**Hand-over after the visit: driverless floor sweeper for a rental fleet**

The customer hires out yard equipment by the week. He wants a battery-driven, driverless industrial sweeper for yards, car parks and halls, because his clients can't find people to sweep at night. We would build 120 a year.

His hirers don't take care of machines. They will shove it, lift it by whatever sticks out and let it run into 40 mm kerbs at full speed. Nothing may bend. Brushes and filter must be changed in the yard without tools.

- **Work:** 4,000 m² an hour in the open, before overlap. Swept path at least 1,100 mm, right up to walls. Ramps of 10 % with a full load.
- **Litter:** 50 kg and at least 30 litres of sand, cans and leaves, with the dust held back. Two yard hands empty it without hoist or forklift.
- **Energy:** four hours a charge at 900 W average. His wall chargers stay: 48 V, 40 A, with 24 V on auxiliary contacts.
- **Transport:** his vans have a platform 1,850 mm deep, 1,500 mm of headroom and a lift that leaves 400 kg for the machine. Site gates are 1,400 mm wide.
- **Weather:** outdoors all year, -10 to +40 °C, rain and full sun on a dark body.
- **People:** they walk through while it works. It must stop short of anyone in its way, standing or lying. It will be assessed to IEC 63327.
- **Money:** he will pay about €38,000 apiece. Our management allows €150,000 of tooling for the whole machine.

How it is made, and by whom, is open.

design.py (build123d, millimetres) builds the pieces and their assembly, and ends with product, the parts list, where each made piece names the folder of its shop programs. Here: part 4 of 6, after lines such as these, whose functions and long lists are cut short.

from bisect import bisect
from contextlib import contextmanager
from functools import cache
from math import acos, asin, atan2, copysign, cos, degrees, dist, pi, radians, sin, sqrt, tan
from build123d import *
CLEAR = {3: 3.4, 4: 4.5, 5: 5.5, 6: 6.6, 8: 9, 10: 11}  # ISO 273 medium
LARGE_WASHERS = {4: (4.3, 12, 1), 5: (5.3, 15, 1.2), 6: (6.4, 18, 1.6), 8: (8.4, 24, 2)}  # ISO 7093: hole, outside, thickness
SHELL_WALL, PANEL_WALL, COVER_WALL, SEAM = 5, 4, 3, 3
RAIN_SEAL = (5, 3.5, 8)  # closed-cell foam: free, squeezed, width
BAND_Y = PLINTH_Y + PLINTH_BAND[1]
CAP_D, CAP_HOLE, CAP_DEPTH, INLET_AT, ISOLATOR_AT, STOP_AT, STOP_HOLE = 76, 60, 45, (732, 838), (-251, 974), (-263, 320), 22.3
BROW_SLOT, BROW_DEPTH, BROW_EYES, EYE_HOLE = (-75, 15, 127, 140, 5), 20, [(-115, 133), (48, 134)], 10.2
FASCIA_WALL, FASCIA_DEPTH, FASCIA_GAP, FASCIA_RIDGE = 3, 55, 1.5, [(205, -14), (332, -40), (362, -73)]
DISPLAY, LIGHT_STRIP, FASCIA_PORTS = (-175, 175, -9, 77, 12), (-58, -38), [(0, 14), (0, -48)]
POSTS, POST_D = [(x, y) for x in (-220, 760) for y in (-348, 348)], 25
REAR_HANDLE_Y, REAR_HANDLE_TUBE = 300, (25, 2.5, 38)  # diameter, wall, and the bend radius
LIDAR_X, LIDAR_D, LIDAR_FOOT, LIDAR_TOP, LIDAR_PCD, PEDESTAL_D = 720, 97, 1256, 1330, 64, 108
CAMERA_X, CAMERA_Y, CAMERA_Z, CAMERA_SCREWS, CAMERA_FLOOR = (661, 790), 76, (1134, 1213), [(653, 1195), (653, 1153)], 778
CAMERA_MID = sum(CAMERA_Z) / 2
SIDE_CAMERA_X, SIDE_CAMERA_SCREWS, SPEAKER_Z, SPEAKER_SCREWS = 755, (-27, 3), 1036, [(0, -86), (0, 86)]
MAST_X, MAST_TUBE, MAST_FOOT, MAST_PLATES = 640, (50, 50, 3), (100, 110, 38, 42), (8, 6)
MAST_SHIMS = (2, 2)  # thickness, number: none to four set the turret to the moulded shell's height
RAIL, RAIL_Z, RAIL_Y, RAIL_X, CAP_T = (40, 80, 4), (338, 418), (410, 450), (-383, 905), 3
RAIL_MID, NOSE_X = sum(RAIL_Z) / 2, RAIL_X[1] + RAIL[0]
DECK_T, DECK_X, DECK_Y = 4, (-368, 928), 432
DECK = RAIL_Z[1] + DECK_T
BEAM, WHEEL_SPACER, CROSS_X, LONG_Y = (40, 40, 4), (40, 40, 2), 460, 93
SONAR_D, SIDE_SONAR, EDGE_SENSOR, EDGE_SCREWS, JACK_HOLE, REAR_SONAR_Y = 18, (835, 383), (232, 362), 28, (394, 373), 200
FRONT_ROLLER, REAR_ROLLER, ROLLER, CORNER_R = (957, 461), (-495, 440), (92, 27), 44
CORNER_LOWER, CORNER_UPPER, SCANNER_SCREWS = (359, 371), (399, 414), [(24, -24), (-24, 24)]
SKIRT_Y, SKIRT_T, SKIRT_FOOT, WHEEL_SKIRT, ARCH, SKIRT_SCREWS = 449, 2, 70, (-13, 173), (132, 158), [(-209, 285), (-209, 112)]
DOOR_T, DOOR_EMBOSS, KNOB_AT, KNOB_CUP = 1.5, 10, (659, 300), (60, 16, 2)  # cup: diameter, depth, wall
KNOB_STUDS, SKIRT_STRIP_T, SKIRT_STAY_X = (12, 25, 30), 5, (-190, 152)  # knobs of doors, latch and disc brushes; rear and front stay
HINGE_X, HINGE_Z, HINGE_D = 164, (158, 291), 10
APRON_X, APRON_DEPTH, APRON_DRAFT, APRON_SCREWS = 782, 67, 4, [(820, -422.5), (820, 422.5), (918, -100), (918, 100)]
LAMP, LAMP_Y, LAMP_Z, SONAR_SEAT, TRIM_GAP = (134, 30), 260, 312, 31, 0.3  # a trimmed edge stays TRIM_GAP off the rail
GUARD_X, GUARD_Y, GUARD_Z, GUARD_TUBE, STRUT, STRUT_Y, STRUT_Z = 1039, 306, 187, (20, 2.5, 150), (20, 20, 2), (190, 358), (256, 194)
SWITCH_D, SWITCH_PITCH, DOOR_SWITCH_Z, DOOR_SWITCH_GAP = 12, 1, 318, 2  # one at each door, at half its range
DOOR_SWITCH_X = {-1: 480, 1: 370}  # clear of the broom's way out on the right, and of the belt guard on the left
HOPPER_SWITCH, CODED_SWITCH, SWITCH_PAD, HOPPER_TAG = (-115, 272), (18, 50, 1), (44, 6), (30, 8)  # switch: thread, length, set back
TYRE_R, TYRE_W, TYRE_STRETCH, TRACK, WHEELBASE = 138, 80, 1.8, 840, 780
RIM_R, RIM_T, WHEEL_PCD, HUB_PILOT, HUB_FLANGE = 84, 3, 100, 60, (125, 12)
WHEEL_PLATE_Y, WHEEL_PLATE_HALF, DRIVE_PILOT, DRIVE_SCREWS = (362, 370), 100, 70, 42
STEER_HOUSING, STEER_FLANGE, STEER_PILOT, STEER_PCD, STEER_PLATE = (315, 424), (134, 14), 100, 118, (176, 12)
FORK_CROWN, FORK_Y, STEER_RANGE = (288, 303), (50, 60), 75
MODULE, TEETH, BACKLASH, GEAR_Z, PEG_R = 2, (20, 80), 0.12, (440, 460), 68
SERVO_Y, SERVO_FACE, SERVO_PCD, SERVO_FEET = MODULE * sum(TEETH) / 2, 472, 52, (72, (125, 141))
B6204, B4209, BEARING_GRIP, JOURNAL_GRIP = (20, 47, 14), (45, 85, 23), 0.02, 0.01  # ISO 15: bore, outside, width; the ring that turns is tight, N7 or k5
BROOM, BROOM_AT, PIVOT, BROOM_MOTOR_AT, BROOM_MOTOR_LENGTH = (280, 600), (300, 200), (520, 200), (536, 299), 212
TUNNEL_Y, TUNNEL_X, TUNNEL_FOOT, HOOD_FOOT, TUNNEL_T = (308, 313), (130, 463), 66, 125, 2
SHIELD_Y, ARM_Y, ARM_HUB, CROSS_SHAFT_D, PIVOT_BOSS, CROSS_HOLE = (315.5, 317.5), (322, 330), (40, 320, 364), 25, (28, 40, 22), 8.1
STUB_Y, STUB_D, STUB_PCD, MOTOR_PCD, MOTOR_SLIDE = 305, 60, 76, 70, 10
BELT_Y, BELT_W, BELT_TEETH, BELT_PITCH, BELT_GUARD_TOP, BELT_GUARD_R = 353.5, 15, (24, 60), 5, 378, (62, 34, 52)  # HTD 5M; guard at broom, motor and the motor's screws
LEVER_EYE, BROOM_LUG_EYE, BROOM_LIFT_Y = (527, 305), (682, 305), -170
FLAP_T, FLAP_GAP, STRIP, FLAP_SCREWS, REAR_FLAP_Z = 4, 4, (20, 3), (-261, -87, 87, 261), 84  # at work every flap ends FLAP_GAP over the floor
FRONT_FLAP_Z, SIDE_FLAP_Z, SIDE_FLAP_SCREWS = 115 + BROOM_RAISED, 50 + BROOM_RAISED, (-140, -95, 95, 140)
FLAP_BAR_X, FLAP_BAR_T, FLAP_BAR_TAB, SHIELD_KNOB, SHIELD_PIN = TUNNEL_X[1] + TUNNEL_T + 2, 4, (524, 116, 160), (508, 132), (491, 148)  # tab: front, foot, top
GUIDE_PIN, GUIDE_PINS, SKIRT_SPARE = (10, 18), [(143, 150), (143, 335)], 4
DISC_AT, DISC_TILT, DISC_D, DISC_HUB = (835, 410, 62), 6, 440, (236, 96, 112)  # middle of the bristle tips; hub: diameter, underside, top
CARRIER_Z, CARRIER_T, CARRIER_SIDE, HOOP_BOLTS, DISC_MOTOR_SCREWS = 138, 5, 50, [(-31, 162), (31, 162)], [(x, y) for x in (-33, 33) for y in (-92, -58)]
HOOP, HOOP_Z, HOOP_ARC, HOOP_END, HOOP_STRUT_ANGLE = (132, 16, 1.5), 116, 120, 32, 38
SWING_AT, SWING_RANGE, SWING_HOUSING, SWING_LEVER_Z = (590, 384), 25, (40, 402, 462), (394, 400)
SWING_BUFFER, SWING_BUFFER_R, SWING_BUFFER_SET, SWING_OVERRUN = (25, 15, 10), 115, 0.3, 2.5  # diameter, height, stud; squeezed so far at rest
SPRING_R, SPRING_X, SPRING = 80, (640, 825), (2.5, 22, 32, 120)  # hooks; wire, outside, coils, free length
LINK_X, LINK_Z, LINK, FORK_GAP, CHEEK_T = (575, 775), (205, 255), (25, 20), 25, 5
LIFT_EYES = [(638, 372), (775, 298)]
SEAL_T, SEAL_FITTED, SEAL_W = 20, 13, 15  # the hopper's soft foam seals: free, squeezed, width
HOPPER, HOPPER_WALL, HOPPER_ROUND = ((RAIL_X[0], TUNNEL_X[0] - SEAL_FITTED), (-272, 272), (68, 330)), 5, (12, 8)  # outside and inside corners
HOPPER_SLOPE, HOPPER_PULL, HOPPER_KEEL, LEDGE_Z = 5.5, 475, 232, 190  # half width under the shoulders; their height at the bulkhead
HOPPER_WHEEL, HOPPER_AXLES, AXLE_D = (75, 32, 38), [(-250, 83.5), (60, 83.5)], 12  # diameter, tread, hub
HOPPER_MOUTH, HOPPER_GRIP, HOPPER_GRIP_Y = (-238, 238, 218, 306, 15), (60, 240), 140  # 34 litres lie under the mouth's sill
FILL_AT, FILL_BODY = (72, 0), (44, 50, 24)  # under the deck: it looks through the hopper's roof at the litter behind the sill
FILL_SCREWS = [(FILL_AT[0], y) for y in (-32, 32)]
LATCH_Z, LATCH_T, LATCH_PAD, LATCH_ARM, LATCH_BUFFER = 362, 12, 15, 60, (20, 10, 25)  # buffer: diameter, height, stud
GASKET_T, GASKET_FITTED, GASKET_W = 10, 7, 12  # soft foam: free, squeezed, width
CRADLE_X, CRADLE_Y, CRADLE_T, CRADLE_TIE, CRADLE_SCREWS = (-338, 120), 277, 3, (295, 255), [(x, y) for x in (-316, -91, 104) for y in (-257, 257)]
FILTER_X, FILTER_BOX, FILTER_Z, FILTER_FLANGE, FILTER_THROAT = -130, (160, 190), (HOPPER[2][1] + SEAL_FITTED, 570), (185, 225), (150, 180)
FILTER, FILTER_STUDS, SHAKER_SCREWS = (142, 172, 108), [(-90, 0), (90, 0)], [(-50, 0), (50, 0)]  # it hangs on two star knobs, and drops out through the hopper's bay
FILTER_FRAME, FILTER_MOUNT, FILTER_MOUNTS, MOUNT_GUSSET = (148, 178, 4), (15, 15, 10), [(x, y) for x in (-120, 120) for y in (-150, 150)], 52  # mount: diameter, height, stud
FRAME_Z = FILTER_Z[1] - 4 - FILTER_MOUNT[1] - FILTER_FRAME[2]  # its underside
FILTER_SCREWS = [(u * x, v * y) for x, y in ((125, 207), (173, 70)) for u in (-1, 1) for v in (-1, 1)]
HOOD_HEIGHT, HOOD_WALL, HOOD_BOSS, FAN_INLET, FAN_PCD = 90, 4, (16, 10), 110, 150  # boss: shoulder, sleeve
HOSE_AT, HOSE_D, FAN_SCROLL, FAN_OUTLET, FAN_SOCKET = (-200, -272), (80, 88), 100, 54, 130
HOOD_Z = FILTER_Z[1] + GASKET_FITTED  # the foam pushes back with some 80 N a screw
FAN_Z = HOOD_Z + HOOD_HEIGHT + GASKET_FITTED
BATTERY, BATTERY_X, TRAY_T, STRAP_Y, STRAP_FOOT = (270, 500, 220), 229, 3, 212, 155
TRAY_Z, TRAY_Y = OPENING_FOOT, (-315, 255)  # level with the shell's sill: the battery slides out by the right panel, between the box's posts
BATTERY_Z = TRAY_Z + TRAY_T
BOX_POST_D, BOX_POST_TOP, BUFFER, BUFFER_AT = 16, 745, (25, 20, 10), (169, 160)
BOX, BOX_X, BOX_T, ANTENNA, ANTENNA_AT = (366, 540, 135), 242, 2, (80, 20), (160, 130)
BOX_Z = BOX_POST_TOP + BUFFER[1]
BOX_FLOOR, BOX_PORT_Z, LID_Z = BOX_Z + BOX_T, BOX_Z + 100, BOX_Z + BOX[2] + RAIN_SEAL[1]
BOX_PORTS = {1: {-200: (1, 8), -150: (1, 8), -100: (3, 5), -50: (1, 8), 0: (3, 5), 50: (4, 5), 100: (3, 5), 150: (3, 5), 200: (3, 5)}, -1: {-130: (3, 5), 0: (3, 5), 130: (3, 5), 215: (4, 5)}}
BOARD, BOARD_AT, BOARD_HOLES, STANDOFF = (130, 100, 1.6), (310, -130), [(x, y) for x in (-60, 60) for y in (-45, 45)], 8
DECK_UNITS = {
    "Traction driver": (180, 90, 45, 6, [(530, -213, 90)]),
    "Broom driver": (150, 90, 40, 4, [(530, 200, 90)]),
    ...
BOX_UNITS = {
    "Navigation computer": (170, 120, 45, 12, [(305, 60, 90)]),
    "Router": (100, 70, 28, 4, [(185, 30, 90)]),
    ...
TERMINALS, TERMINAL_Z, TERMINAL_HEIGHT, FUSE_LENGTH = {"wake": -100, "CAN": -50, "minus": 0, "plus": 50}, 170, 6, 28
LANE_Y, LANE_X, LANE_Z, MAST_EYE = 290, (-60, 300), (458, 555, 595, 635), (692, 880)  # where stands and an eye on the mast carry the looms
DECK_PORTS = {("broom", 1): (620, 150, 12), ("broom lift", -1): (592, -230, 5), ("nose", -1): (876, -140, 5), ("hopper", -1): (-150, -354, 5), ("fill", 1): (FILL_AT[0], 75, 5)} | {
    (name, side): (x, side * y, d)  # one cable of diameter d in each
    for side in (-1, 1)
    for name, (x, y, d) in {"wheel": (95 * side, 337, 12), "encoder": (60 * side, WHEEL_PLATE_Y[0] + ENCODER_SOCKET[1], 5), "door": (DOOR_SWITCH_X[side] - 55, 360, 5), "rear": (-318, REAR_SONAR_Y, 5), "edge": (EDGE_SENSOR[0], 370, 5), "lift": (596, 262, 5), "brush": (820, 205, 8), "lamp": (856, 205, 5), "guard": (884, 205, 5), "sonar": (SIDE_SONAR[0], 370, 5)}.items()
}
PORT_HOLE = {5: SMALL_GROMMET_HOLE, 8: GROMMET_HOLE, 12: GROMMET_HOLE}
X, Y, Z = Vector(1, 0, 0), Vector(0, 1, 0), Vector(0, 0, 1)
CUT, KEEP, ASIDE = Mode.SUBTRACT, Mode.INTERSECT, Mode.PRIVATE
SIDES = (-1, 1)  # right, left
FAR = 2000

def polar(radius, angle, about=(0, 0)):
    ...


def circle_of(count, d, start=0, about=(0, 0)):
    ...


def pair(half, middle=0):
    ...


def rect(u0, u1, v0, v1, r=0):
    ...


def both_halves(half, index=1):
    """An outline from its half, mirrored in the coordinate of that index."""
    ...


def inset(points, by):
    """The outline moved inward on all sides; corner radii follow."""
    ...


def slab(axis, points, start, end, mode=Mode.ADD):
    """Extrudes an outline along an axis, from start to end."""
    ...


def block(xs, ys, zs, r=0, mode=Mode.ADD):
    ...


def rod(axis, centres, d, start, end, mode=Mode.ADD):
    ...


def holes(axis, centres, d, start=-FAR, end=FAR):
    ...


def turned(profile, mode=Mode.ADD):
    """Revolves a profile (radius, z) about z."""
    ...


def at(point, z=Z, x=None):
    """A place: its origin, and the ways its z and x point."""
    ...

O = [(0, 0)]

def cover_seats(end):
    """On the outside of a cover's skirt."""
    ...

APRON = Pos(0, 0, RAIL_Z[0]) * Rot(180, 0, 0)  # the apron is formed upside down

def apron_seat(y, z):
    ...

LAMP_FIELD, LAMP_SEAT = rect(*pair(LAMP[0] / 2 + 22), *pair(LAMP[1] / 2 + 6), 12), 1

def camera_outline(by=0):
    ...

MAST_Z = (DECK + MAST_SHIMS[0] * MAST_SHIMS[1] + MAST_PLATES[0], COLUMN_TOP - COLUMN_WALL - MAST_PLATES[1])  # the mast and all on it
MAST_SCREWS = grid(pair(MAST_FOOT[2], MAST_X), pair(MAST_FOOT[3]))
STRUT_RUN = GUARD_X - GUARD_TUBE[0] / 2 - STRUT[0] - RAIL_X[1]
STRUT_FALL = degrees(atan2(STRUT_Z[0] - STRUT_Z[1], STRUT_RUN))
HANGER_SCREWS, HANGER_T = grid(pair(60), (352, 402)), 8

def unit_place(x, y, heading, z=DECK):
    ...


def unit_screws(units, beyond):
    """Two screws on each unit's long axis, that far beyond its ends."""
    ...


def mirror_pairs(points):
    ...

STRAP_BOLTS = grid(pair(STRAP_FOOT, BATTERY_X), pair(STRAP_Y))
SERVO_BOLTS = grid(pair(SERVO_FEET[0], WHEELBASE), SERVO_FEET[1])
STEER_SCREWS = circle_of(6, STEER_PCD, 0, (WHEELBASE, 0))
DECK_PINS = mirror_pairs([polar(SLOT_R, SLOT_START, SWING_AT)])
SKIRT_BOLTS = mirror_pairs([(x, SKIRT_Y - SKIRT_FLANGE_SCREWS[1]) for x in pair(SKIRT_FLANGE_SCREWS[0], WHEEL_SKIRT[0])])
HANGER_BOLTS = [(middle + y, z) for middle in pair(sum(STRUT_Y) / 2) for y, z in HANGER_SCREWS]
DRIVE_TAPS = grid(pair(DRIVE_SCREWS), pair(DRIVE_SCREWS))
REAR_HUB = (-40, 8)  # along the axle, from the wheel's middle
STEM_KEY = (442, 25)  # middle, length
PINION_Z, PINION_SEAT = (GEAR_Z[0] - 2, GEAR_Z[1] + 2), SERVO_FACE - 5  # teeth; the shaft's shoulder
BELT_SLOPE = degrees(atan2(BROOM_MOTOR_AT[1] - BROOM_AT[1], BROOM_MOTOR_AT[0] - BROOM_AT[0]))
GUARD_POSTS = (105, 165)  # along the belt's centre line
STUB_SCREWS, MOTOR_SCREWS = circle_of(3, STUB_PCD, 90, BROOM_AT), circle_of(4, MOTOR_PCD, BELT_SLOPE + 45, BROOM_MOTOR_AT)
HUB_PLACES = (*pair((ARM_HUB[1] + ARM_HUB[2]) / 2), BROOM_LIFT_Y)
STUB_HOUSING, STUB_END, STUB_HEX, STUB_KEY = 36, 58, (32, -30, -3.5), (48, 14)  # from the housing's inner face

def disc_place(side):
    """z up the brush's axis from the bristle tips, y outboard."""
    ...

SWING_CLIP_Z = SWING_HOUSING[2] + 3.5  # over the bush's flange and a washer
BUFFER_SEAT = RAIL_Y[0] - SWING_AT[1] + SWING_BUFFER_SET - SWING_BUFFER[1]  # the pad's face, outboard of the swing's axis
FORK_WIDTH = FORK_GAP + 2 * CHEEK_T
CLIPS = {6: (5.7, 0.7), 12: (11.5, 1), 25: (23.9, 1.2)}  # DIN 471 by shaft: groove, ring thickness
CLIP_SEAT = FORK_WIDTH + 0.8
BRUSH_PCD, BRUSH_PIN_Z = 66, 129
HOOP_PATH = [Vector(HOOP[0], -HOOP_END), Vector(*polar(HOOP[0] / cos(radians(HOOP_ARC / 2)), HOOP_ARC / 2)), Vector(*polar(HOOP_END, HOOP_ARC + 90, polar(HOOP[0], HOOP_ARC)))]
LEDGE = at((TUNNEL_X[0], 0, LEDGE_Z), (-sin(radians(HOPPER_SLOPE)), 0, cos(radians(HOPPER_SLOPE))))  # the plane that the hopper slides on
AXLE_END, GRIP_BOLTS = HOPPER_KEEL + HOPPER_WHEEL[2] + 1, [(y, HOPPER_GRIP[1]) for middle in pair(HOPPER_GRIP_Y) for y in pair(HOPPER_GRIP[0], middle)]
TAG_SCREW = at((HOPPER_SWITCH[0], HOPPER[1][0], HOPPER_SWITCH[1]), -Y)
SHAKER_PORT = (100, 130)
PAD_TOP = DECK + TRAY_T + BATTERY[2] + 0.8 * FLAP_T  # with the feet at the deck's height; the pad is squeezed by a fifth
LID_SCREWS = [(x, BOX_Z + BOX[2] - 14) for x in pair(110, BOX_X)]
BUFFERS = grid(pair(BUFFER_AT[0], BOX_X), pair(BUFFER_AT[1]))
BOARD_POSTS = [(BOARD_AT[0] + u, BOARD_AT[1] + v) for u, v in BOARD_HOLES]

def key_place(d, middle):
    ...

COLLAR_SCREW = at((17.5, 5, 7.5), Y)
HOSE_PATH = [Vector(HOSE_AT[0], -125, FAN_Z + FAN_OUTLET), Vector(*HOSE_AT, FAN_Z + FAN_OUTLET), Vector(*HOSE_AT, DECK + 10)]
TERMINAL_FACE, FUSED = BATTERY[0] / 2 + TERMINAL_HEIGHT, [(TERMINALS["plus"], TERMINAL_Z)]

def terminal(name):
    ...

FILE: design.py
def make_battery():
    length, width, height = BATTERY
    with BuildPart() as part:
        block(pair(length / 2), pair(width / 2), (0, height))
        fillet(part.edges(), 6)
        rod("x", [(y, TERMINAL_Z) for y in TERMINALS.values()], 24, 0, TERMINAL_FACE)
        holes("x", FUSED, 8, TERMINAL_FACE - 14)
        for side in SIDES:
            slab("y", rect(-55, 55, 150, 185, 12), side * (width / 2 - 18), side * FAR, CUT)  # grips
    return part.part


SOCKET = (14, 10)  # keyed round socket: diameter, height


def sockets(length, count):
    """Signal plugs, 15 across, stand 21 apart or more, and power plugs, 20 across, 30."""
    rows = (-30, 0, 30) if count > 12 else (-12, 12) if count > 8 else (0,)
    each = -(-count // len(rows))
    return [((k - (each - 1) / 2) * (length - 2) / each, v) for v in rows for k in range(each)][:count]


def make_unit(name):
    """A bought electrical unit with keyed sockets: flanged for the deck, or tapped from below for the box."""
    length, width, height, count, _ = {**DECK_UNITS, **BOX_UNITS}[name]
    with BuildPart() as part:
        block(pair(length / 2), pair(width / 2), (0, height), 5)
        rod("z", sockets(length, count), SOCKET[0], height, height + SOCKET[1])
        for v in range(23, width // 2 - 6, 8) if count <= 12 else ():  # cooling ribs
            for side in SIDES:
                block(pair(FAR), pair(2, side * v), (height - 8, height), mode=CUT)
        if name in DECK_UNITS:
            block(pair(length / 2 + 18), pair(min(width / 2, 25)), (0, 3), 5)
            holes("z", [(u, 0) for u in pair(length / 2 + 9)], 4.8)
        else:
            holes("z", [(u, 0) for u in pair(length / 2 - 15)], 5, 0, 11)
    return part.part


def make_round_fitting():
    """Flush round housing with a bar grip, threaded for a back nut: the charging inlet and the isolator."""
    r = CAP_D / 2
    with BuildPart() as part:
        turned([(0, -CAP_DEPTH), (CAP_HOLE / 2 - 1, -CAP_DEPTH), (CAP_HOLE / 2 - 1, 0), (r, 0), (r - 1.5, 3), (r - 5, 3), (r - 6, 1), (0, 1)])
        block(pair(8), pair(r - 8), (1, 6), 3)
        holes("z", [(0, 8)], 5, 3)
        block(pair(5), (-24, -10), (3, 6), mode=CUT)
    return part.part


PANEL_DEVICE = [(0, -47), (10, -47), (10, -14), (11, -14), (11, 0), (14.75, 0), (14.75, 11, 1)]  # IEC 60947-5-1, 22 mm: body, thread and bezel


def make_stop_button():
    with BuildPart() as part:
        turned([*PANEL_DEVICE, (9, 11), (9, 20), (20, 20, 1.5), (20, 39, 9), (0, 39)])
    return part.part


def make_push_button():
    with BuildPart() as part:
        turned([*PANEL_DEVICE, (12, 11), (12, 8), (11, 8), (11, 11, 1), (0, 11)])
    return part.part


def make_key_switch():
    with BuildPart() as part:
        turned([*PANEL_DEVICE, (10, 11), (10, 20, 1), (0, 20)])
        slab("x", both_halves([(4, 20), (4, 25), (11, 28, 4), (11, 44, 6)], 0), -1, 1)
    return part.part


def make_thumb_rest():
    r = REAR_HANDLE_TUBE[0] / 2
    with BuildPart() as part:
        slab("y", [(r - 3, -14), (r + 14, -12, 5), (r + 14, 12, 5), (r - 3, 14)], -8, 8)
        holes("z", O, 2 * r)
    return part.part


def make_display():
    with BuildPart() as part:
        slab("z", rect(*DISPLAY), 0, 6)
        slab("z", inset(rect(*DISPLAY), 5), 5, 6, CUT)
    return part.part


def make_light_strip():
    (u0, w0), (u1, w1) = FASCIA_RIDGE[:2]
    with BuildPart() as part:
        slab("y", both_halves([(u0, w0), (u1, w1), (u1, w1 + 6), (u0, w0 + 6, 150)], 0), *LIGHT_STRIP)
    return part.part


def make_brow_sensor():
    """A sprung arm at each end catches behind the shell's wall, on a ramp that takes up the wall's scatter."""
    left, right, low, high, _ = BROW_SLOT
    arm = [(-1.3, -BROW_DEPTH), (-0.1, -BROW_DEPTH), (-0.1, -11), (0.7, -SHELL_WALL - 0.8), (-0.1, -SHELL_WALL), (-0.1, -2), (-1.3, -2)]
    with BuildPart() as part:
        slab("z", rect(left + 3, right - 3, low + 0.2, high - 0.2, 3), -BROW_DEPTH, 0)
        slab("z", inset(rect(*BROW_SLOT), -1.5), 0, 1)
        block((left + 1, right - 1), pair(2, (low + high) / 2), (-BROW_DEPTH, 2 - BROW_DEPTH))
        for side, end in zip(SIDES, (left, right)):
            slab("y", [(end + side * u, w) for u, w in arm], *pair(2, (low + high) / 2))
    return part.part


def make_brow_eye():
    with BuildPart() as part:
        turned([(0, -14), (5, -14), (5, 0), (6.5, 0), (6, 1), (0, 1)])
    return part.part


def make_lidar():
    height = LIDAR_TOP - LIDAR_FOOT - 9
    with BuildPart() as part:
        rod("z", O, LIDAR_D, 0, height)
        holes("z", circle_of(3, LIDAR_PCD), 6, 0, 12)
    return part.part


def make_lidar_cap():
    with BuildPart() as part:
        turned([(0, -9), (58, -9, 2), (58, -1, 3), (0, 0)])
    return part.part


def make_stereo_camera():
    with BuildPart() as part:
        slab("x", camera_outline(7.5), CAMERA_FLOOR, CAMERA_FLOOR + 3)
        slab("x", rect(*pair(36), *pair(15, CAMERA_MID), 3), CAMERA_FLOOR - 16, CAMERA_FLOOR)
        rod("x", [(y, CAMERA_MID) for y in pair(30)], 20, CAMERA_FLOOR, CAMERA_FLOOR + 4)
        rod("x", [(0, CAMERA_MID + 18)], 14, CAMERA_FLOOR, CAMERA_FLOOR + 9)
        holes("x", [(y, CAMERA_MID) for y in pair(62)], CLEAR[4])
    return part.part


def make_side_camera():
    """Back on z = 0, lens toward +x."""
    with BuildPart() as part:
        slab("x", rect(-17, 17, 0, 24, 4), -32, 28)
        rod("x", [(0, 12.5)], 22, 28, 35)
        holes("x", [(0, 12.5)], 13, 33)
        holes("z", [(u, 0) for u in SIDE_CAMERA_SCREWS], 4, 0, 10)
    return part.part


def make_loudspeaker():
    with BuildPart() as part:
        block(pair(16), pair(SPEAKER_SCREWS[1][1] + 8), (-10, 0), 8)
        holes("z", SPEAKER_SCREWS, 4, -9)
    return part.part


# ---------------------------------------------------------------- where each copy goes, in the order of assembly
PLACES, BODIES, JOINS, ORDER, SCREWS = {}, {"frame": []}, [], [], {}
OPEN_STEPS = [ORDER]
SIDE_NAME = {-1: "right", 1: "left"}


def coming(way, travel):
    """A way in: one direction, or a list of moves from the place outward."""
    if isinstance(way, list):
        return {"path": [list(move) for move in way]}
    return {"in_place": way} if isinstance(way, str) else {"from": list(way), "travel": travel} if way is not None else {}


def place(piece, places, body="frame"):
    """Gives a piece more copies, and returns their names."""
    places, known = places if isinstance(places, list) else [places], PLACES.setdefault(piece, [])
    names = [f"{piece}-{len(known) + k + 1}" for k in range(len(places))]
    known += places
    BODIES.setdefault(body, []).extend(names)
    return names


def step(names, way=None, travel=60):
    OPEN_STEPS[-1].append({"put": list(names), **coming(way, travel)})
    return names


def join(kind, names, hosts):
    JOINS.extend([name, host, kind] for name, host in zip(names, hosts * len(names) if len(hosts) == 1 else hosts, strict=True))


def put(piece, places=Pos(), way=None, travel=60, body="frame", **joins):
    """One step. joins: weld=, press=, snap= or glue= the copies that it is joined to."""
    names = step(place(piece, places, body), way, travel)
    for kind, hosts in joins.items():
        join(kind, names, hosts)
    return names


def plug(piece, places, travel=60, body="frame", sense=1, then=(), **joins):
    """Copies that each come in along their own z: a step for each direction. then: the rest of the way out."""
    names, ways = place(piece, places, body), {}
    for name, spot in zip(names, places):
        ways.setdefault(tuple(round(v * sense, 5) + 0.0 for v in Plane(spot).z_dir), []).append(name)
    for way, alike in ways.items():
        step(alike, [Vector(way) * travel, *then] if then else way, travel)
    for kind, hosts in joins.items():
        join(kind, names, hosts)
    return names


def screws(kind, d, length, places, body="frame", then=()):
    standard = {"Cap": "ISO4762", "Button": "ISO7380", "Countersunk": "ISO10642", "Hexagon": "ISO4017", "Set": "ISO4026", "Tapping": "TAPPING"}[kind]
    size = f"{'' if kind == 'Tapping' else 'M'}{d}x{length}"
    name = f"{kind} screw {size}{'' if kind == 'Tapping' else ' with nylon patch'}"
    SCREWS[name] = {"bought": f"{standard} {size}", "finish": "zinc steel" if kind in ("Cap", "Hexagon") else "black zinc steel"}
    return plug(name, places, length + 4, body, then=then)


def large_washers(d, places, body="frame", then=()):
    """Spreads a screw's load on plastic. Returns the places on top of the washers."""
    plug(f"Large washer M{d}", places, 20, body, then=then)
    return [spot * Pos(0, 0, LARGE_WASHERS[d][2]) for spot in places]


def washered(d, length, places, body="frame", then=()):
    screws("Cap", d, length, large_washers(d, places, body, then), body, then)


def weld_nuts(d, places, host, body="frame"):  # projection-welded
    plug(f"Weld nut M{d}", places, 12, body, weld=host)


def far_side(spot, thick):
    """The place on the other face of a wall."""
    return spot * Pos(0, 0, -thick) * Rot(180, 0, 0)


@contextmanager
def group(name, way, travel=60):
    """What is put inside is built aside, and then comes in as one."""
    OPEN_STEPS.append([])
    yield
    steps = OPEN_STEPS.pop()
    OPEN_STEPS[-1].append({"group": name, "steps": steps})
    step(["@" + name], way, travel)


def level(points, z, way=Z):
    return [at((x, y, z), way) for x, y in points]


def over_filter(points, z, way=Z):
    return level([(FILTER_X + x, y) for x, y in points], z, way)


def flank(points, y, x=None):
    """Places at (x, z) points on the plane y, facing away from the middle."""
    return [at((u, y, z), Y * copysign(1, y), x) for u, z in points]


def tube_ends(spot, path):
    return [spot * at(path[a], Vector(path[a]) - Vector(path[b])) for a, b in ((0, 1), (-1, -2))]


def bearing(size, spot, way, outer_body, inner_body, tight_in=None):
    outer, inner = place(f"Bearing {size} outer", spot, outer_body), place(f"Bearing {size} inner", spot, inner_body)
    step(outer + inner, way, 30)
    if tight_in:
        join("press", outer, tight_in)
    return inner


def pinned(d, point, y, side, body):
    """A headed pin through a fork about y, head toward side, with its circlip."""
    spot = at((point[0], y + side * FORK_WIDTH / 2, point[1]), Y * side)
    plug("Link pin" if d == 12 else "Actuator pin", [spot], 42, body)
    plug(f"Circlip {d}", [spot * Pos(0, 0, -CLIP_SEAT - CLIPS[d][1] - 0.05)], 8, body, -1)


def actuator(name, rear, front, y, motor_side, way, travel=60):
    """Hangs an actuator between two eyes (x, z)."""
    start, end = Vector(rear[0], y, rear[1]), Vector(front[0], y, front[1])
    step(place("Lift actuator", at(start, end - start, -motor_side), f"{name} actuator") + place("Lift actuator rod", at(end, end - start, -motor_side), f"{name} rod"), way, travel)


CHEEKS, LATCH = pair((FORK_GAP + CHEEK_T) / 2), at((RAIL_X[0] - LATCH_PAD, 0, LATCH_Z), -X, -Z)
REAR_FLAP, FRONT_FLAP = at((TUNNEL_X[0] + TUNNEL_T, 0, REAR_FLAP_Z), X), at((FLAP_BAR_X + FLAP_BAR_T, 0, FRONT_FLAP_Z), X)
DOOR_SWITCHES = {side: flank([(x, DOOR_SWITCH_Z)], side * (SKIRT_Y - DOOR_T - DOOR_SWITCH_GAP - 2))[0] for side, x in DOOR_SWITCH_X.items()}
HOPPER_READER, FILL_SENSOR = at((HOPPER_SWITCH[0], -CRADLE_Y - CODED_SWITCH[2], HOPPER_SWITCH[1]), Y), at((*FILL_AT, RAIL_Z[1]), -Z)


def weld_frame():  # MAG welds; coated as one
    deck = put("Deck")
    weld_nuts(6, level(SERVO_BOLTS, RAIL_Z[1], -Z) + level(CRADLE_SCREWS, DECK), deck)
    weld_nuts(8, level(MAST_SCREWS, RAIL_Z[1], -Z), deck)
    rails = put("Side rail", [Pos(0, y, RAIL_MID) for y in pair(sum(RAIL_Y) / 2)], -Z, weld=deck)
    nose = put("Front rail", Pos(NOSE_X - RAIL[0] / 2, 0, RAIL_MID), -Z, weld=deck)
    tail = put("Rear rail", Pos(RAIL_X[0] + RAIL[0] / 2, 0, RAIL_MID), -Z, 100, weld=deck)
    join("weld", rails, tail)
    plug("Thread bush", level([*SKIRT_BOLTS, *APRON_SCREWS], RAIL_Z[0], -Z), 15, weld=sorted(rails * 2) + rails + nose * 2)
    plug("Thread bush", [at((RAIL_X[1], y, z), -X) for y, z in HANGER_BOLTS], 15, weld=nose)
    plug("Latch pad", [LATCH], 15, weld=tail)
    rear_caps = plug("Rail cap", [at((RAIL_X[0] + CAP_T, y, RAIL_MID), -X) for y in pair(sum(RAIL_Y) / 2)], weld=rails)
    plug("Rail cap", [at((RAIL_X[1] - CAP_T, y, RAIL_MID), X) for y in pair(sum(RAIL_Y) / 2)], weld=rails)
    plug("Rail cap", flank([(NOSE_X - RAIL[0] / 2, RAIL_MID)], CAP_T - RAIL_Y[0]) + flank([(NOSE_X - RAIL[0] / 2, RAIL_MID)], RAIL_Y[0] - CAP_T), weld=nose)
    over = lambda span: [Pos(0, 0, sum(span) / 2) * Rot(turn, 0, 0) for turn in (180, 0)]
    tops = put("Front corner top", over(CORNER_UPPER), -Z, 100, weld=rails)
    put("Front corner cheek", [Pos(875, y) for y in pair(RAIL_Y[1] + 4)], -Z, 100, weld=tops)
    put("Front corner cheek", [Pos(NOSE_X + 4, y) * Rot(0, 0, 90) for y in pair(394)], -Z, 100, weld=tops)
    join("weld", tops + put("Front corner bottom", over(CORNER_LOWER), -Z, weld=rails), nose)
    tops = put("Rear corner top", over(CORNER_UPPER), -X, weld=rear_caps)
    cheeks = put("Rear corner cheek", [Pos(RAIL_X[0] - 30, y) for y in pair(RAIL_Y[1] - 4)], -Z, 100, weld=tops)
    join("weld", put("Rear corner bottom", over(CORNER_LOWER), -Z, weld=rear_caps), cheeks)
    beam_z = RAIL_Z[1] - BEAM[1] / 2
    cross = put("Cross tube", Pos(CROSS_X, 0, beam_z), -Z, 100, weld=deck)
    join("weld", rails, cross)
    tubes = put("Long tube", [Pos(0, y, beam_z) for y in pair(LONG_Y)], -Z, 100, weld=deck)
    join("weld", tubes, cross)
    join("weld", tubes, nose)
    join("weld", tubes, put("Steering plate", Pos(WHEELBASE, 0, RAIL_Z[1] - STEER_PLATE[1]), -Z, 100, weld=deck))
    spacers = put("Wheel spacer", [Pos(0, y, RAIL_Z[0] + WHEEL_SPACER[1] / 2 + 6) for y in pair(RAIL_Y[0] - WHEEL_SPACER[0] / 2)], -Z, weld=rails)
    join("weld", put("Wheel plate", [Pos(0, y, TYRE_R) for y in pair(sum(WHEEL_PLATE_Y) / 2)], -Z, 100, weld=deck), spacers)
    walls = put("Filter wall", Pos(FILTER_X, 0), Z, 120, weld=deck)
    walls += put("Filter wall", Pos(FILTER_X, 0) * Rot(0, 0, 180), Z, 240, weld=deck)
    join("weld", walls[:1], walls[1:])
    join("weld", walls, put("Filter foot", Pos(FILTER_X, 0, FILTER_Z[0]), -Z))
    flange = put("Filter flange", Pos(FILTER_X, 0, FILTER_Z[1] - 4), Z)
    join("weld", walls, flange)
    plug("Hood boss", over_filter(FILTER_SCREWS, FILTER_Z[1] + GASKET_FITTED / 2), 15, weld=flange)
    plates = put("Side plate", [Pos(0, y) for y in pair(sum(TUNNEL_Y) / 2)], -Z, 100, weld=deck)
    bulkhead = put("Bulkhead", way=-Z, travel=380, weld=deck)
    join("weld", plates, bulkhead)
    hood = put("Tunnel hood", way=-Z, travel=320, weld=bulkhead)
    join("weld", plates, hood)
    weld_nuts(5, [far_side(REAR_FLAP * Pos(u, 0), TUNNEL_T) for u in FLAP_SCREWS], bulkhead)
    plug("Pivot boss", [spot for y in pair(TUNNEL_Y[1] - PIVOT_BOSS[2]) for spot in flank([PIVOT], y)], weld=plates)
    plug("Guide pin", [spot for y in pair(TUNNEL_Y[0]) for spot in flank(GUIDE_PINS, y)], 20, weld=sorted(plates * 2))
    housings = put("Swing housing", level(mirror_pairs([SWING_AT]), 0), Z, weld=deck)
    join("weld", put("Swing rib", [Pos(0, y) for y in pair(SWING_AT[1])], Z, weld=deck), housings)
    for name, x in zip(("Rear skirt stay", "Front skirt stay"), SKIRT_STAY_X):
        put(name, [Pos(x, 0) * Rot(0, 0, turn) for turn in (180, 0)], -Z, weld=rails)
    put("Deck pin", level(DECK_PINS, 0), Z, weld=deck)
    put("Spring anchor", [Pos(0, y) for y in pair(SWING_AT[1] - SPRING_R)], -Z, weld=deck)
    put("Actuator lug", [Pos(0, BROOM_LIFT_Y + y) for y in CHEEKS], -Z, weld=deck)
    put("Door lug", [Pos(0, y) for y in pair(SKIRT_Y - DOOR_T - KNOB_CUP[1] - 3)], -Z, weld=rails)
    put("Switch lug", [Pos(seat.position.X, seat.position.Y - 3 * side) for side, seat in DOOR_SWITCHES.items()], -Z, weld=rails)
    put("Sill", [Pos(0, y) for y in pair(BAND_Y - PANEL_WALL - 2.5)], Z, weld=rails)
    for end, rail in enumerate((tail, nose)):
        put("Cover lug", [seat * Pos(0, 0, -COVER_WALL) for seat in cover_seats(end)], Z, weld=rails * end + rail * 2)
    put("Shell post", level(POSTS, DECK), Z, weld=deck)
    put("Steering stop", [Pos(WHEELBASE, 0, DECK) * Rot(0, 0, turn) * Pos(-PEG_R - 2, 0) for turn in pair(STEER_RANGE + 13)], Z, weld=deck)
    put("Hose spigot", Pos(*HOSE_AT, DECK), Z, weld=deck)
    with group("battery tray", Z):
        tray = put("Battery tray", Pos(BATTERY_X, 0))
        for side in SIDES:
            stand = put("Battery stand", Pos(BATTERY_X, side * STRAP_Y) * Rot(0, 0, 90 - 90 * side), -Z, weld=tray)
            weld_nuts(6, level([(x, y) for x, y in STRAP_BOLTS if side * y > 0], TRAY_Z - TRAY_T, -Z), stand)
            join("weld", stand, deck)
    put("Box post", level(BUFFERS, DECK), Z, weld=deck)
    put("Loom stand", [Pos(x, LANE_Y) for x in LANE_X], Z, weld=deck)


def fit_flap(name, spot, screw, body="frame"):
    plug(name, [spot], 20, body)
    plug("Cross strip", [spot * Pos(0, 0, FLAP_T)], 20, body)
    screws("Button", 5, screw, [spot * Pos(u, 0, FLAP_T + STRIP[1]) for u in FLAP_SCREWS], body)


def fit_shield(side):
    out, skirt = Y * side, "broom skirt"
    row = at((BROOM_AT[0], side * SHIELD_Y[0], SIDE_FLAP_Z), -out, X * side)
    with group(f"{SIDE_NAME[side]} shield", [out * 25, Z * -420]):
        put("Broom shield", Pos(0, side * sum(SHIELD_Y) / 2), body=skirt)
        plug("Side flap", [row], 20, skirt)
        plug("Side strip", [row * Pos(0, 0, FLAP_T)], 20, skirt)
        screws("Button", 5, 10, flank([(BROOM_AT[0] + u, SIDE_FLAP_Z) for u in SIDE_FLAP_SCREWS], side * SHIELD_Y[1]), skirt)
    plug("Star knob M6x12", flank([SHIELD_KNOB], side * SHIELD_Y[1]), 20, skirt)


def fit_hopper_switch(rail):
    pad = flank([HOPPER_SWITCH], -CRADLE_Y - CRADLE_T)
    plug("Switch pad", pad, weld=rail)
    plug("Coded switch", [HOPPER_READER], sense=-1)
    plug("Switch nut M18", [pad[0] * Pos(0, 0, SWITCH_PAD[1])])


def end_screw(spot, body):
    plug("End washer", [spot], 10, body)
    screws("Cap", 6, 16, [spot * Pos(0, 0, 3)], body)

def fit_broom_arm(side):
    out, arms = Y * side, "broom arms"
    axis = at((BROOM_AT[0], side * STUB_Y, BROOM_AT[1]), out, Z)
    fit_shield(side)
    with group(f"{SIDE_NAME[side]} broom arm", [out * 50, Z * -420]):
        arm = put("Drive arm" if side > 0 else "Idler arm", Pos(0, side * sum(ARM_Y) / 2), body=arms)
        plug("Arm hub", flank([PIVOT], side * HUB_PLACES[1]), body=arms, weld=arm)
        plug("Stub housing", [axis], body=arms)
        screws("Button", 6, 16, flank(STUB_SCREWS, side * (ARM_Y[1] + 8)), arms)
        inner = bearing(6204, axis, -out, arms, "broom")
        plug("Stub spacer", [axis * Pos(0, 0, B6204[2])], body="broom")
        inner += bearing(6204, axis * Pos(0, 0, STUB_HOUSING - B6204[2]), out, arms, "broom")
        join("press", inner, plug("Broom stub", [axis], 70, "broom", -1))
        if side > 0:
            put("Key 6x6x14", axis * key_place(20, STUB_KEY[0]), Z, 10, "broom")
            plug("Broom pulley", [axis * Pos(0, 0, BELT_Y - STUB_Y)], body="broom")
        else:
            plug("Stub collar", [axis * Pos(0, 0, STUB_HOUSING)], body="broom")
        end_screw(axis * Pos(0, 0, STUB_END), "broom")


def fit_broom():
    arms, along = "broom arms", Vector(cos(radians(BELT_SLOPE)), 0, sin(radians(BELT_SLOPE)))
    bosses = [at(xyz(PIVOT, side * (TUNNEL_Y[1] - PIVOT_BOSS[2])), Y * -side) for side in SIDES]
    fit_flap("Rear flap", REAR_FLAP, 14)
    with group("flap bar", -Z, 220):
        bar = put("Flap bar", body="broom skirt")
        plug("Guide pin", [spot for y in pair(SHIELD_Y[0] - 10) for spot in flank([SHIELD_PIN], y)], 20, "broom skirt", weld=bar)
        fit_flap("Front flap", FRONT_FLAP, 10, "broom skirt")
    plug("Bush 25", bosses, 30, press=["Pivot boss-1", "Pivot boss-2"])
    with group("lift lever", [X * 60, Z * -340]):
        hub = put("Arm hub", flank([PIVOT], BROOM_LIFT_Y), body=arms)
        for y in CHEEKS:
            put("Lift lever", Pos(0, BROOM_LIFT_Y + y), Y * copysign(1, y), body=arms, weld=hub)
    collars = []
    for side, boss in zip(SIDES, bosses):  # set to the welded frame's width
        spot = boss * Pos(0, 0, 1.8) * Rot(0, 0, 90 + 90 * side)
        with group(f"{SIDE_NAME[side]} collar", X):
            collars += put("Clamping collar", spot, body=arms)
            screws("Cap", 6, 16, [spot * COLLAR_SCREW], arms)
    join("clamp", collars, put("Cross shaft", Pos(PIVOT[0], 0, PIVOT[1]), -Y, 760, arms))
    fit_broom_arm(1)
    motor = at((BROOM_MOTOR_AT[0], ARM_Y[0], BROOM_MOTOR_AT[1]), Y, along)
    step(place("Broom motor", motor, arms) + place("Broom motor shaft", motor, "broom rotor"), [Y * -60, X * 100, Z * -360])
    screws("Cap", 6, 16, flank(MOTOR_SCREWS, ARM_Y[1]), arms)
    plug("Motor pulley", flank([BROOM_MOTOR_AT], BELT_Y, along), 30, "broom rotor")
    end_screw(flank([BROOM_MOTOR_AT], STUB_Y + STUB_END)[0], "broom rotor")
    put("Toothed belt", flank([BROOM_AT], BELT_Y, along), "wound", body=arms)  # laid on with the motor slid back
    posts = [polar(u, BELT_SLOPE, BROOM_AT) for u in GUARD_POSTS]
    plug("Guard standoff", flank(posts, ARM_Y[1]), body=arms)
    plug("Belt guard", flank([BROOM_AT], ARM_Y[1], along), 50, arms, then=[Z * -400])
    washered(6, 12, flank(posts, BELT_GUARD_TOP), arms)
    put("Roller broom", at((BROOM_AT[0], 0, BROOM_AT[1]), Y, Z), [Y * -40, Z * -5, Y * -740], body="broom")
    fit_broom_arm(-1)
    plug("Detent pin", [at((PIVOT[0] - ARM_HUB[0] / 2, HUB_PLACES[0], PIVOT[1]), -X, Z)], 55, arms, snap=["Arm hub-3"])  # with this pin and one knob out, idler arm, shield and broom come off by hand
    screws("Hexagon", 8, 55, [at((PIVOT[0] + ARM_HUB[0] / 2, y, PIVOT[1]), X, Z) for y in HUB_PLACES[1:]], arms)
    plug("Lock nut M8", [at((PIVOT[0] - ARM_HUB[0] / 2, y, PIVOT[1]), -X, Z) for y in HUB_PLACES[1:]], 17, arms, then=[Y * 60, X * 15, Z * -260])
    actuator("broom", BROOM_LUG_EYE, LEVER_EYE, BROOM_LIFT_Y, Z, [Z * -70, X * 60, Z * -320])
    pinned(6, BROOM_LUG_EYE, BROOM_LIFT_Y, -1, "frame")
    pinned(6, LEVER_EYE, BROOM_LIFT_Y, -1, "broom pin")


def fit_wheel(spot, body):
    """Split rim and tyre, onto the hub along z."""
    inner = plug("Rim half", [spot * Rot(180, 0, 0)], 100, body, -1)
    tyre = plug("Tyre", [spot], 100, body, press=inner)
    plug("Rim half", [spot], 100, body, press=tyre)
    screws("Hexagon", 10, 20, [spot * Pos(u, v, RIM_T) for u, v in circle_of(6, WHEEL_PCD)], body)


def locked(d, spot, body):
    plug(f"Washer M{d}", [spot], 35, body)
    plug(f"Lock nut M{d}", [spot * Pos(0, 0, 3)], 35, body)


def fit_wheel_drives():
    for side in SIDES:
        rails = [f"Side rail-{SIDES.index(side) + 1}", "Rear rail-1"]
        plug("Ultrasonic sensor", [*flank([SIDE_SONAR], side * RAIL_Y[1]), at((RAIL_X[0], side * REAR_SONAR_Y, RAIL_MID), -X)], glue=rails)
        plug("Deck grommet 5", [at(xyz(SIDE_SONAR, side * RAIL_Y[0]), Y * -side), at((RAIL_X[0] + RAIL[0], side * REAR_SONAR_Y, RAIL_MID), X)], 12, then=[Z * -360], snap=rails)
        plug("Edge sensor", flank([EDGE_SENSOR], side * RAIL_Y[0]), 45, sense=-1, then=[Z * -320])
        screws("Button", 5, 50, flank([(x, EDGE_SENSOR[1]) for x in pair(EDGE_SCREWS, EDGE_SENSOR[0])], side * RAIL_Y[1]))
        body, axle = f"{SIDE_NAME[side]} wheel", flank([(0, TYRE_R)], side * TRACK / 2)[0]
        step(place("Wheel drive", Pos(0, side * WHEEL_PLATE_Y[0], TYRE_R) * Rot(0, 0, 90 - 90 * side)) + place("Wheel drive shaft", axle, body), [Y * (-75 * side), Z * -25, Y * (-17 * side), Z * -400])
        screws("Cap", 8, 20, flank([(u, TYRE_R + v) for u, v in DRIVE_TAPS], side * WHEEL_PLATE_Y[1]))
        plug("Rear hub", [axle], 90, body)
        locked(16, axle * Pos(0, 0, REAR_HUB[1]), body)
    for side in SIDES:
        tie = at((TUNNEL_X[0] + TUNNEL_T, side * CRADLE_TIE[0], CRADLE_TIE[1]), X)
        with group(f"{SIDE_NAME[side]} hopper rail", -Z, 380):
            rail = put(f"{SIDE_NAME[side].title()} hopper rail")
            weld_nuts(6, [far_side(tie, TUNNEL_T + CRADLE_T)], rail)
            if side < 0:
                fit_hopper_switch(rail)
        screws("Cap", 6, 12, [tie])
    screws("Cap", 6, 12, level(CRADLE_SCREWS, RAIL_Z[1] - CRADLE_T, -Z), then=[Z * -150, X * -600])
    for seat in DOOR_SWITCHES.values():
        plug("Safety switch", [seat])
        plug("Switch nut M12", [far_side(seat, 6)], 45)


def fit_steering():
    stem, axle, wheel = Pos(WHEELBASE, 0), at((WHEELBASE, 0, TYRE_R), Y), "front wheel"
    with group("steering column", -Z, 500):
        crown = put("Fork crown", stem, body="fork")
        put("Fork leg", [Pos(WHEELBASE, y) for y in pair(sum(FORK_Y) / 2)], -Z, body="fork", weld=crown)
        shaft = put("Steering stem", stem, Z, body="fork", weld=crown)
        with group("steering bearings", Z, 190):
            put("Steering housing", stem)
            inner = bearing(4209, stem * Pos(0, 0, STEER_HOUSING[0]), -Z, "frame", "fork")
            put("Stem spacer", stem * Pos(0, 0, STEER_HOUSING[0] + B4209[2]), Z, 100, "fork")
            join("press", inner + bearing(4209, stem * Pos(0, 0, STEER_HOUSING[1] - B4209[2]), Z, "frame", "fork"), shaft)
        with group("front wheel", -Z, 220):
            hub = put("Front hub", axle, body=wheel)
            bearing(6204, axle * Pos(0, 0, -TYRE_W / 2), -Y, wheel, "fork", hub)
            put("Hub spacer", axle * Pos(0, 0, B6204[2] - TYRE_W / 2), Y, 80, "fork")
            bearing(6204, axle * Pos(0, 0, TYRE_W / 2 - B6204[2]), Y, wheel, "fork", hub)
            fit_wheel(axle, wheel)
            plug("Axle sleeve", [spot for y in pair(TYRE_W / 2) for spot in flank([(WHEELBASE, TYRE_R)], y)], body="fork")
        put("Front axle", axle, Y, 180, "fork")
        for y in pair(FORK_Y[1]):
            locked(16, flank([(WHEELBASE, TYRE_R)], y)[0], "fork")
    screws("Cap", 8, 30, level(STEER_SCREWS, DECK))
    put("Key 8x7x25", stem * key_place(25, STEM_KEY[0]), X, 12, "fork")
    with group("steering gear", Z, 80):
        put("Steering gear", stem, body="fork")
        screws("Cap", 8, 20, level([(WHEELBASE - PEG_R, 0)], GEAR_Z[0], -Z), "fork")
    locked(20, stem * Pos(0, 0, GEAR_Z[1]), "fork")
    pinion = Pos(WHEELBASE, SERVO_Y) * Rot(0, 0, 180 / TEETH[0])
    with group("steering servo", Z, 80):
        put("Servo bracket", stem)
        step(place("Steering servo", Pos(WHEELBASE, SERVO_Y, SERVO_FACE)) + place("Steering servo shaft", pinion, "pinion"), Z)
        screws("Button", 5, 10, level(circle_of(4, SERVO_PCD, 45, (WHEELBASE, SERVO_Y)), SERVO_FACE - 4, -Z))
        put("Steering pinion", pinion, -Z, body="pinion")
        end_screw(at((WHEELBASE, SERVO_Y, PINION_Z[0]), -Z), "pinion")
    screws("Cap", 6, 16, level(SERVO_BOLTS, DECK + 4))


def fit_disc_unit(side):
    name, disc, y = SIDE_NAME[side], disc_place(side), side * SWING_AT[1]
    swing, carrier, brush, post, up = f"{name} swing", f"{name} carrier", f"{name} brush", Pos(SWING_AT[0], y), Plane(disc).z_dir
    plug("Bush 25", [post * at((0, 0, SWING_HOUSING[1]), -Z), post * at((0, 0, SWING_HOUSING[2]))], 30, press=[f"Swing housing-{SIDES.index(side) + 1}"])
    with group(f"{name} disc unit", -Z, 480):
        shaft = put("Swing shaft", post, body=swing)
        for v in CHEEKS:
            put("Knuckle cheek", Pos(0, y + v), Y * copysign(1, v), body=swing, weld=shaft)
        arm = post * Pos(0, 0, sum(SWING_LEVER_Z) / 2) * Rot(90 - 90 * side, 0, 0)
        lever, seat = put("Swing lever", arm, Z, 90, swing, weld=shaft), arm * at((SWING_BUFFER_R, BUFFER_SEAT, 0), Y)
        plug("Buffer pad", [seat], 20, swing, weld=lever)
        plug("Swing buffer", [far_side(seat, -SWING_BUFFER[1])], 20, swing, -1)
        for z, which in zip(LINK_Z, ("lower", "upper")):
            with group(f"{name} {which} link", X):
                link = put("Lift link", Pos(0, y, z), body=f"{name} {which} link")
                plug("Bush 12", [at((x, y + s * LINK[1] / 2, z), Y * s) for x in LINK_X for s in SIDES], 15, f"{name} {which} link", press=link)
            pinned(12, (LINK_X[0], z), y, side, swing)
        actuator(name, *LIFT_EYES, y, -Z, X)
        pinned(6, LIFT_EYES[0], y, side, swing)
        with group(f"{name} brush head", X, 120):
            plate = put("Disc carrier", disc, body=carrier)
            weld_nuts(8, [disc * far_side(spot, CARRIER_T) for spot in flank(HOOP_BOLTS, CARRIER_SIDE)], plate, carrier)
            put("Carrier cheek", [Pos(0, y + v) for v in CHEEKS], up.cross(Y), body=carrier, weld=plate)
            step(place("Disc motor", disc, carrier) + place("Disc motor shaft", disc, brush), up, 120)
            screws("Cap", 6, 16, [disc * spot for spot in level(DISC_MOTOR_SCREWS, CARRIER_Z, -Z)], carrier)
            with group(f"{name} brush flange", -up):
                flange = put("Brush flange", disc, body=brush)
                plug("Dowel pin 6x16", [disc * spot for spot in level(circle_of(3, BRUSH_PCD, 30), DISC_HUB[2] + 6, -Z)], 20, brush, press=flange)
            plug("Spring pin 5x30", [disc * at((-15, 0, BRUSH_PIN_Z), X)], 40, brush, side, press=[f"Disc motor shaft-{SIDES.index(side) + 1}"])  # 5.5 when free; drawn as driven in, without its slot
            put("Disc brush", disc, -up, body=brush)  # changed by hand, from below
            plug("Star knob M6x30", large_washers(6, [disc * at((0, 0, DISC_HUB[1]), -Z)], brush), 40, brush)
            with group(f"{name} hoop", Y * side, 100):
                bracket = put("Hoop bracket", disc, body=carrier)
                struts = put("Hoop strut", [disc * Rot(0, 0, turn) for turn in pair(HOOP_STRUT_ANGLE, 90)], Y * side, body=carrier, weld=bracket)
                bow = disc * Pos(0, 0, HOOP_Z) * Rot(0, 0, 90 - HOOP_ARC / 2 + 18 * side)
                hoop = put("Hoop", bow, -up, body=carrier)
                join("weld", struts, hoop)
                plug("Hoop plug", tube_ends(bow, HOOP_PATH), 15, carrier, press=hoop)
            screws("Hexagon", 8, 16, [disc * spot for spot in flank(HOOP_BOLTS, CARRIER_SIDE + 3, Z)], carrier)
        for z in LINK_Z:
            pinned(12, (LINK_X[1], z), y, side, carrier)
        pinned(6, LIFT_EYES[1], y, side, f"{name} pin")
    put("Support washer 25", post * Pos(0, 0, SWING_CLIP_Z - 2), Z, body=swing)
    put("Circlip 25", post * Pos(0, 0, SWING_CLIP_Z), Z, body=swing, snap=shaft)
    put("Swing spring", at(spring_ends(side)[0], X, Z), -Y * side, 40)  # it is stretched and hooked on, not pushed in from the side


def spring_ends(side):
    return [(x, side * (SWING_AT[1] - SPRING_R), sum(SWING_LEVER_Z) / 2) for x in SPRING_X]


KNOB_Y = SKIRT_Y - DOOR_T - KNOB_CUP[1] + KNOB_CUP[2]


def fit_side(side):
    name, out = SIDE_NAME[side], Y * side
    door, hinges = f"{name} door", [Pos(HINGE_X, side * (SKIRT_Y + HINGE_D / 2), z) for z in HINGE_Z]
    with group(f"{name} skirt", out, 80):
        skirt = put("Wheel skirt", Pos(WHEEL_SKIRT[0], side * SKIRT_Y) * Rot(0, 0, 90 - 90 * side))
        put("Skirt strip", Pos(0, side * (SKIRT_Y - SKIRT_T - SKIRT_STRIP_T / 2)), -out, weld=skirt)
        put(f"{name.title()} hinge pin", hinges, out, weld=skirt)
        with group(door, [Z * 22, X * 3, out * 60]):
            leaf = put(door.capitalize(), body=door)
            plug("Knob cup", flank([KNOB_AT], side * (KNOB_Y - KNOB_CUP[2])), body=door, sense=-1, weld=leaf)
            put(f"{name.title()} hinge socket", hinges, out, body=door, weld=leaf)
    screws("Cap", 6, 10, level([(x, y) for x, y in SKIRT_BOLTS if side * y > 0], RAIL_Z[0] - SKIRT_T, -Z))
    plug("Star knob M6x12", flank([KNOB_AT], side * KNOB_Y), body=f"{name} knob")
    put(f"{name.title()} rear skirt", way=out, travel=140)
    screws("Button", 5, 8, flank(SKIRT_SCREWS, side * SKIRT_Y))
    fit_wheel(flank([(0, TYRE_R)], side * TRACK / 2)[0], f"{name} wheel")
    for end, (x, y) in (("front", FRONT_ROLLER), ("rear", REAR_ROLLER)):
        put("Corner roller", Pos(x, side * y, CORNER_LOWER[1] + ROLLER[1] / 2 + 0.1), X * copysign(1, x), 100, f"{name} {end} roller")
        plug("Shoulder screw 12x40", [at((x, side * y, CORNER_UPPER[0]), -Z)])
        scanner = Pos(x, side * y, CORNER_UPPER[1]) * Rot(0, 0, 45 - 45 * side)
        put("Corner scanner", scanner, Z)
        screws("Button", 4, 10, [scanner * spot for spot in level(SCANNER_SCREWS, 3)])


def fit_guard(side):
    middle, bar = side * sum(STRUT_Y) / 2, Pos(GUARD_X, side * GUARD_Y, GUARD_Z)
    with group(f"{SIDE_NAME[side]} guard", -Z, 420):
        hanger = put("Guard hanger", Pos(RAIL_X[1] - HANGER_T / 2, middle) * Rot(0, 0, 90 - 90 * side))
        struts = put("Guard strut", [Pos(RAIL_X[1], side * y, STRUT_Z[0]) * Rot(0, STRUT_FALL, 0) for y in STRUT_Y], X, weld=hanger)
        carrier = put("Guard carrier", Pos(RAIL_X[1] + STRUT_RUN + STRUT[0] / 2, side * GUARD_Y, STRUT_Z[1]), X)
        join("weld", struts, carrier)
        tube = put("Guard bar", bar, X, weld=carrier)
        put("Safety edge", bar, X, 30, glue=tube)
    screws("Cap", 6, 16, [at((RAIL_X[1] - HANGER_T, middle + y, z), -X) for y, z in HANGER_SCREWS])


def fit_apron():
    with group("apron", X, 200):
        apron = put("Apron", APRON)
        plug("Head lamp", [APRON * apron_seat(y, LAMP_Z) * Pos(0, 0, -LAMP_SEAT) for y in pair(LAMP_Y)], glue=apron)
        plug("Ultrasonic sensor", [APRON * apron_seat(0, LAMP_Z) * Pos(0, 0, -LAMP_SEAT)], glue=apron)  # lamps and all ultrasonic sensors are bedded in adhesive sealant
        put("Apron spacer", level(APRON_SCREWS, RAIL_Z[0] - APRON_DEPTH + COVER_WALL), Z, 80)
    washered(6, 75, level(APRON_SCREWS, RAIL_Z[0] - APRON_DEPTH, -Z))


def fit_dust_path():
    with group("filter frame", -Z, 540):
        carrier, top = put("Filter frame", Pos(FILTER_X, 0, FRAME_Z)), FRAME_Z + FILTER_FRAME[2]
        plug("Weld stud M8x120", over_filter(FILTER_STUDS, FRAME_Z, -Z), weld=carrier)
        put("Frame gasket", Pos(FILTER_X, 0, top), Z, glue=carrier)
        put("Filter mount", over_filter(FILTER_MOUNTS, top), Z)
        screws("Button", 4, 8, over_filter(FILTER_MOUNTS, FRAME_Z, -Z))
        put("Shaker", Pos(FILTER_X, 0, top), Z)
        screws("Cap", 6, 10, over_filter(SHAKER_SCREWS, top + 3))
    put("Lock nut M4", over_filter(FILTER_MOUNTS, FILTER_Z[1]), Z, 20)
    plug("Fill sensor", [FILL_SENSOR], 400)
    screws("Button", 4, 8, level(FILL_SCREWS, RAIL_Z[1] - 3, -Z))
    put("Mouth gasket", at((TUNNEL_X[0] - SEAL_T, 0, 0), X), -X, 520, glue=["Bulkhead-1"])
    put("Top gasket", Pos(FILTER_X, 0, FILTER_Z[0] - SEAL_T), -Z, 340, glue=["Filter foot-1"])
    put("Filter", Pos(FILTER_X, 0, FRAME_Z), [Z * -250, X * -450])
    put("Star knob M8", over_filter(FILTER_STUDS, FRAME_Z - FILTER[2], -Z), -Z, 150)
    with group("hopper", -Plane(LEDGE).x_dir, 540):
        hopper = put("Hopper", body="hopper")
        plug("Hopper handle", [at((HOPPER[0][0], y, HOPPER_GRIP[1]), -X) for y in pair(HOPPER_GRIP_Y)], body="hopper")
        washered(8, 20, [at((HOPPER[0][0] + HOPPER_WALL, y, z), X) for y, z in GRIP_BOLTS], "hopper")
        plug("Hopper tag", [far_side(TAG_SCREW, HOPPER_WALL)], 200, "hopper", then=[Z * 120])
        screws("Countersunk", 5, 12, [TAG_SCREW], "hopper")
        axles = put("Hopper axle", [Pos(x, 0, z) for x, z in HOPPER_AXLES], Y, 560, "hopper", press=hopper)
        for side in SIDES:
            for end, spot in zip(("rear", "front"), flank(HOPPER_AXLES, side * (HOPPER_KEEL + AXLE_END) / 2)):
                plug("Hopper wheel", [spot], body=f"{SIDE_NAME[side]} {end} hopper wheel")
            plug("Axle cap", flank(HOPPER_AXLES, side * AXLE_END), 15, "hopper", press=axles)
    with group("latch", -X):
        put("Hopper latch", LATCH, body="latch")
        plug("Latch buffer", [LATCH * Pos(LATCH_ARM, 0, -LATCH_PAD)], 30, "latch", -1)
        plug("Lock nut M6", [LATCH * Pos(LATCH_ARM, 0, LATCH_T)], 15, "latch")
    plug("Star knob M6x25", [LATCH * Pos(0, 0, LATCH_T)], body="latch knob")
    put("Hood gasket", Pos(FILTER_X, 0, FILTER_Z[1]), Z, glue=["Filter flange-1"])
    with group("filter hood", Z, 100):
        hood = put("Filter hood", Pos(FILTER_X, 0, HOOD_Z))
        port = at((FILTER_X + SHAKER_PORT[0], SHAKER_PORT[1], HOOD_Z + HOOD_HEIGHT))
        plug("Cable gland", [port])
        plug("Back nut M12", [far_side(port, HOOD_WALL)])
        put("Fan gasket", Pos(FILTER_X, 0, HOOD_Z + HOOD_HEIGHT), Z, glue=hood)
        step(place("Suction fan", Pos(FILTER_X, 0, FAN_Z)) + place("Suction fan impeller", Pos(FILTER_X, 0, FAN_Z), "impeller"), Z)
        washered(6, 16, level(circle_of(4, FAN_PCD, 45, (FILTER_X, 0)), HOOD_Z + HOOD_HEIGHT - HOOD_WALL, -Z))
        hose = put("Exhaust hose", way=-Y)  # it is bent onto its spigot last, but comes in here as a stiff elbow
    washered(6, 12, over_filter(FILTER_SCREWS, HOOD_Z + HOOD_WALL))
    put("Hose clip", [at(HOSE_PATH[0] - Y * 12, Y), at(HOSE_PATH[2] + Z * 15)], "opened", clamp=hose)
    join("press", hose * 2, ["Suction fan-1", "Hose spigot-1"])  # pushed on by hand, and gripped only once the clips are tight


def box_port(y, way):
    return at((BOX_X + way * BOX[0] / 2, y, BOX_PORT_Z), X * way)


def fit_electrics():
    for size in PORT_HOLE:
        put(f"Deck grommet {size}", level([(x, y) for x, y, d in DECK_PORTS.values() if d == size], DECK), Z, 20, snap=["Deck-1"])
    for k, x in enumerate(LANE_X, 1):
        plug("Loom bush", [at((x + DECK_T / 2, LANE_Y, z), X) for z in LANE_Z], 20, snap=[f"Loom stand-{k}"])
    put("Battery", Pos(BATTERY_X, 0, BATTERY_Z), -Y, 700)
    plug("Main fuse", [terminal("plus")])
    pads = put("Strap pad", [Pos(BATTERY_X, y, PAD_TOP + TRAY_Z - DECK) for y in pair(STRAP_Y)], Z)
    put("Battery strap", [Pos(BATTERY_X, side * STRAP_Y, TRAY_Z - DECK) * Rot(0, 0, 90 - 90 * side) for side in SIDES], Z, 240, glue=pads)
    screws("Cap", 6, 12, level(STRAP_BOLTS, TRAY_Z + 2))
    for name, (*_, spots) in DECK_UNITS.items():
        put(name, [unit_place(*spot) for spot in spots], [Z * 80, Y * 15, Z * 400])
    screws("Button", 4, 8, level(unit_screws(DECK_UNITS, 9), DECK + 3))
    put("Rubber buffer", level(BUFFERS, BOX_POST_TOP), Z)
    with group("electronics", Z):
        box = put("Electronics box")
        for side in SIDES:
            end = put("Box end", Pos(0, side * (BOX[1] - BOX_T) / 2), Y * side, weld=box)
            plug("Clinch nut M5", [spot * Rot(180, 0, 0) for spot in flank(LID_SCREWS, side * (BOX[1] / 2 - BOX_T))], 10, press=end)
        put("Standoff M3x10", level(BOARD_POSTS, BOX_Z), -Z, 15, press=box)
        for way, ports in BOX_PORTS.items():
            for y, (count, d) in ports.items():
                plug(f"Box grommet {count}x{d}", [box_port(y, way)], 20, snap=box)
        put("Controller board", Pos(*BOARD_AT, BOX_FLOOR + STANDOFF), Z, 110)
        screws("Cap", 3, 6, level(BOARD_POSTS, BOX_FLOOR + STANDOFF + BOARD[2]))
        for name, (*_, spots) in BOX_UNITS.items():
            put(name, [unit_place(*spot, BOX_FLOOR) for spot in spots], Z, 110)
        screws("Button", 5, 10, level(unit_screws(BOX_UNITS, -15), BOX_Z, -Z))
    put("Lock nut M6", level(BUFFERS, BOX_FLOOR), Z, 110)
    with group("box lid", Z):
        lid = put("Box lid")
        put("Lid gasket", Pos(BOX_X, 0, LID_Z - RAIN_SEAL[0]), -Z, glue=lid)
        put("Antenna", Pos(*ANTENNA_AT, LID_Z + BOX_T), Z, glue=lid)
    screws("Button", 5, 8, [spot for y in pair(BOX[1] / 2 + BOX_T) for spot in flank(LID_SCREWS, y)])
    for k in range(MAST_SHIMS[1]):
        put("Mast shim", Pos(0, 0, DECK + k * MAST_SHIMS[0]), Z)
    with group("mast", Z):
        mast = put("Mast", Pos(MAST_X, 0), Z, weld=put("Mast foot", Pos(0, 0, MAST_Z[0] - MAST_PLATES[0])))
        head, eye = put("Mast head", way=Z, weld=mast), put("Mast eye", Pos(0, 0, MAST_EYE[1]), X, weld=mast)
        plug("Mast grommet", [at((LIDAR_X, 0, MAST_Z[1]), -Z)], 20, snap=head)
        plug("Loom bush", [at(xyz(MAST_EYE, 0))], 20, snap=eye)
    screws("Cap", 8, 30, level(MAST_SCREWS, MAST_Z[0]), then=[Z * 300, X * 500])


def from_below(spot):
    """From inside the bare shell to its middle, and out through the floor."""
    return [Vector(250, 0, 750) - spot.position, Z * -450]
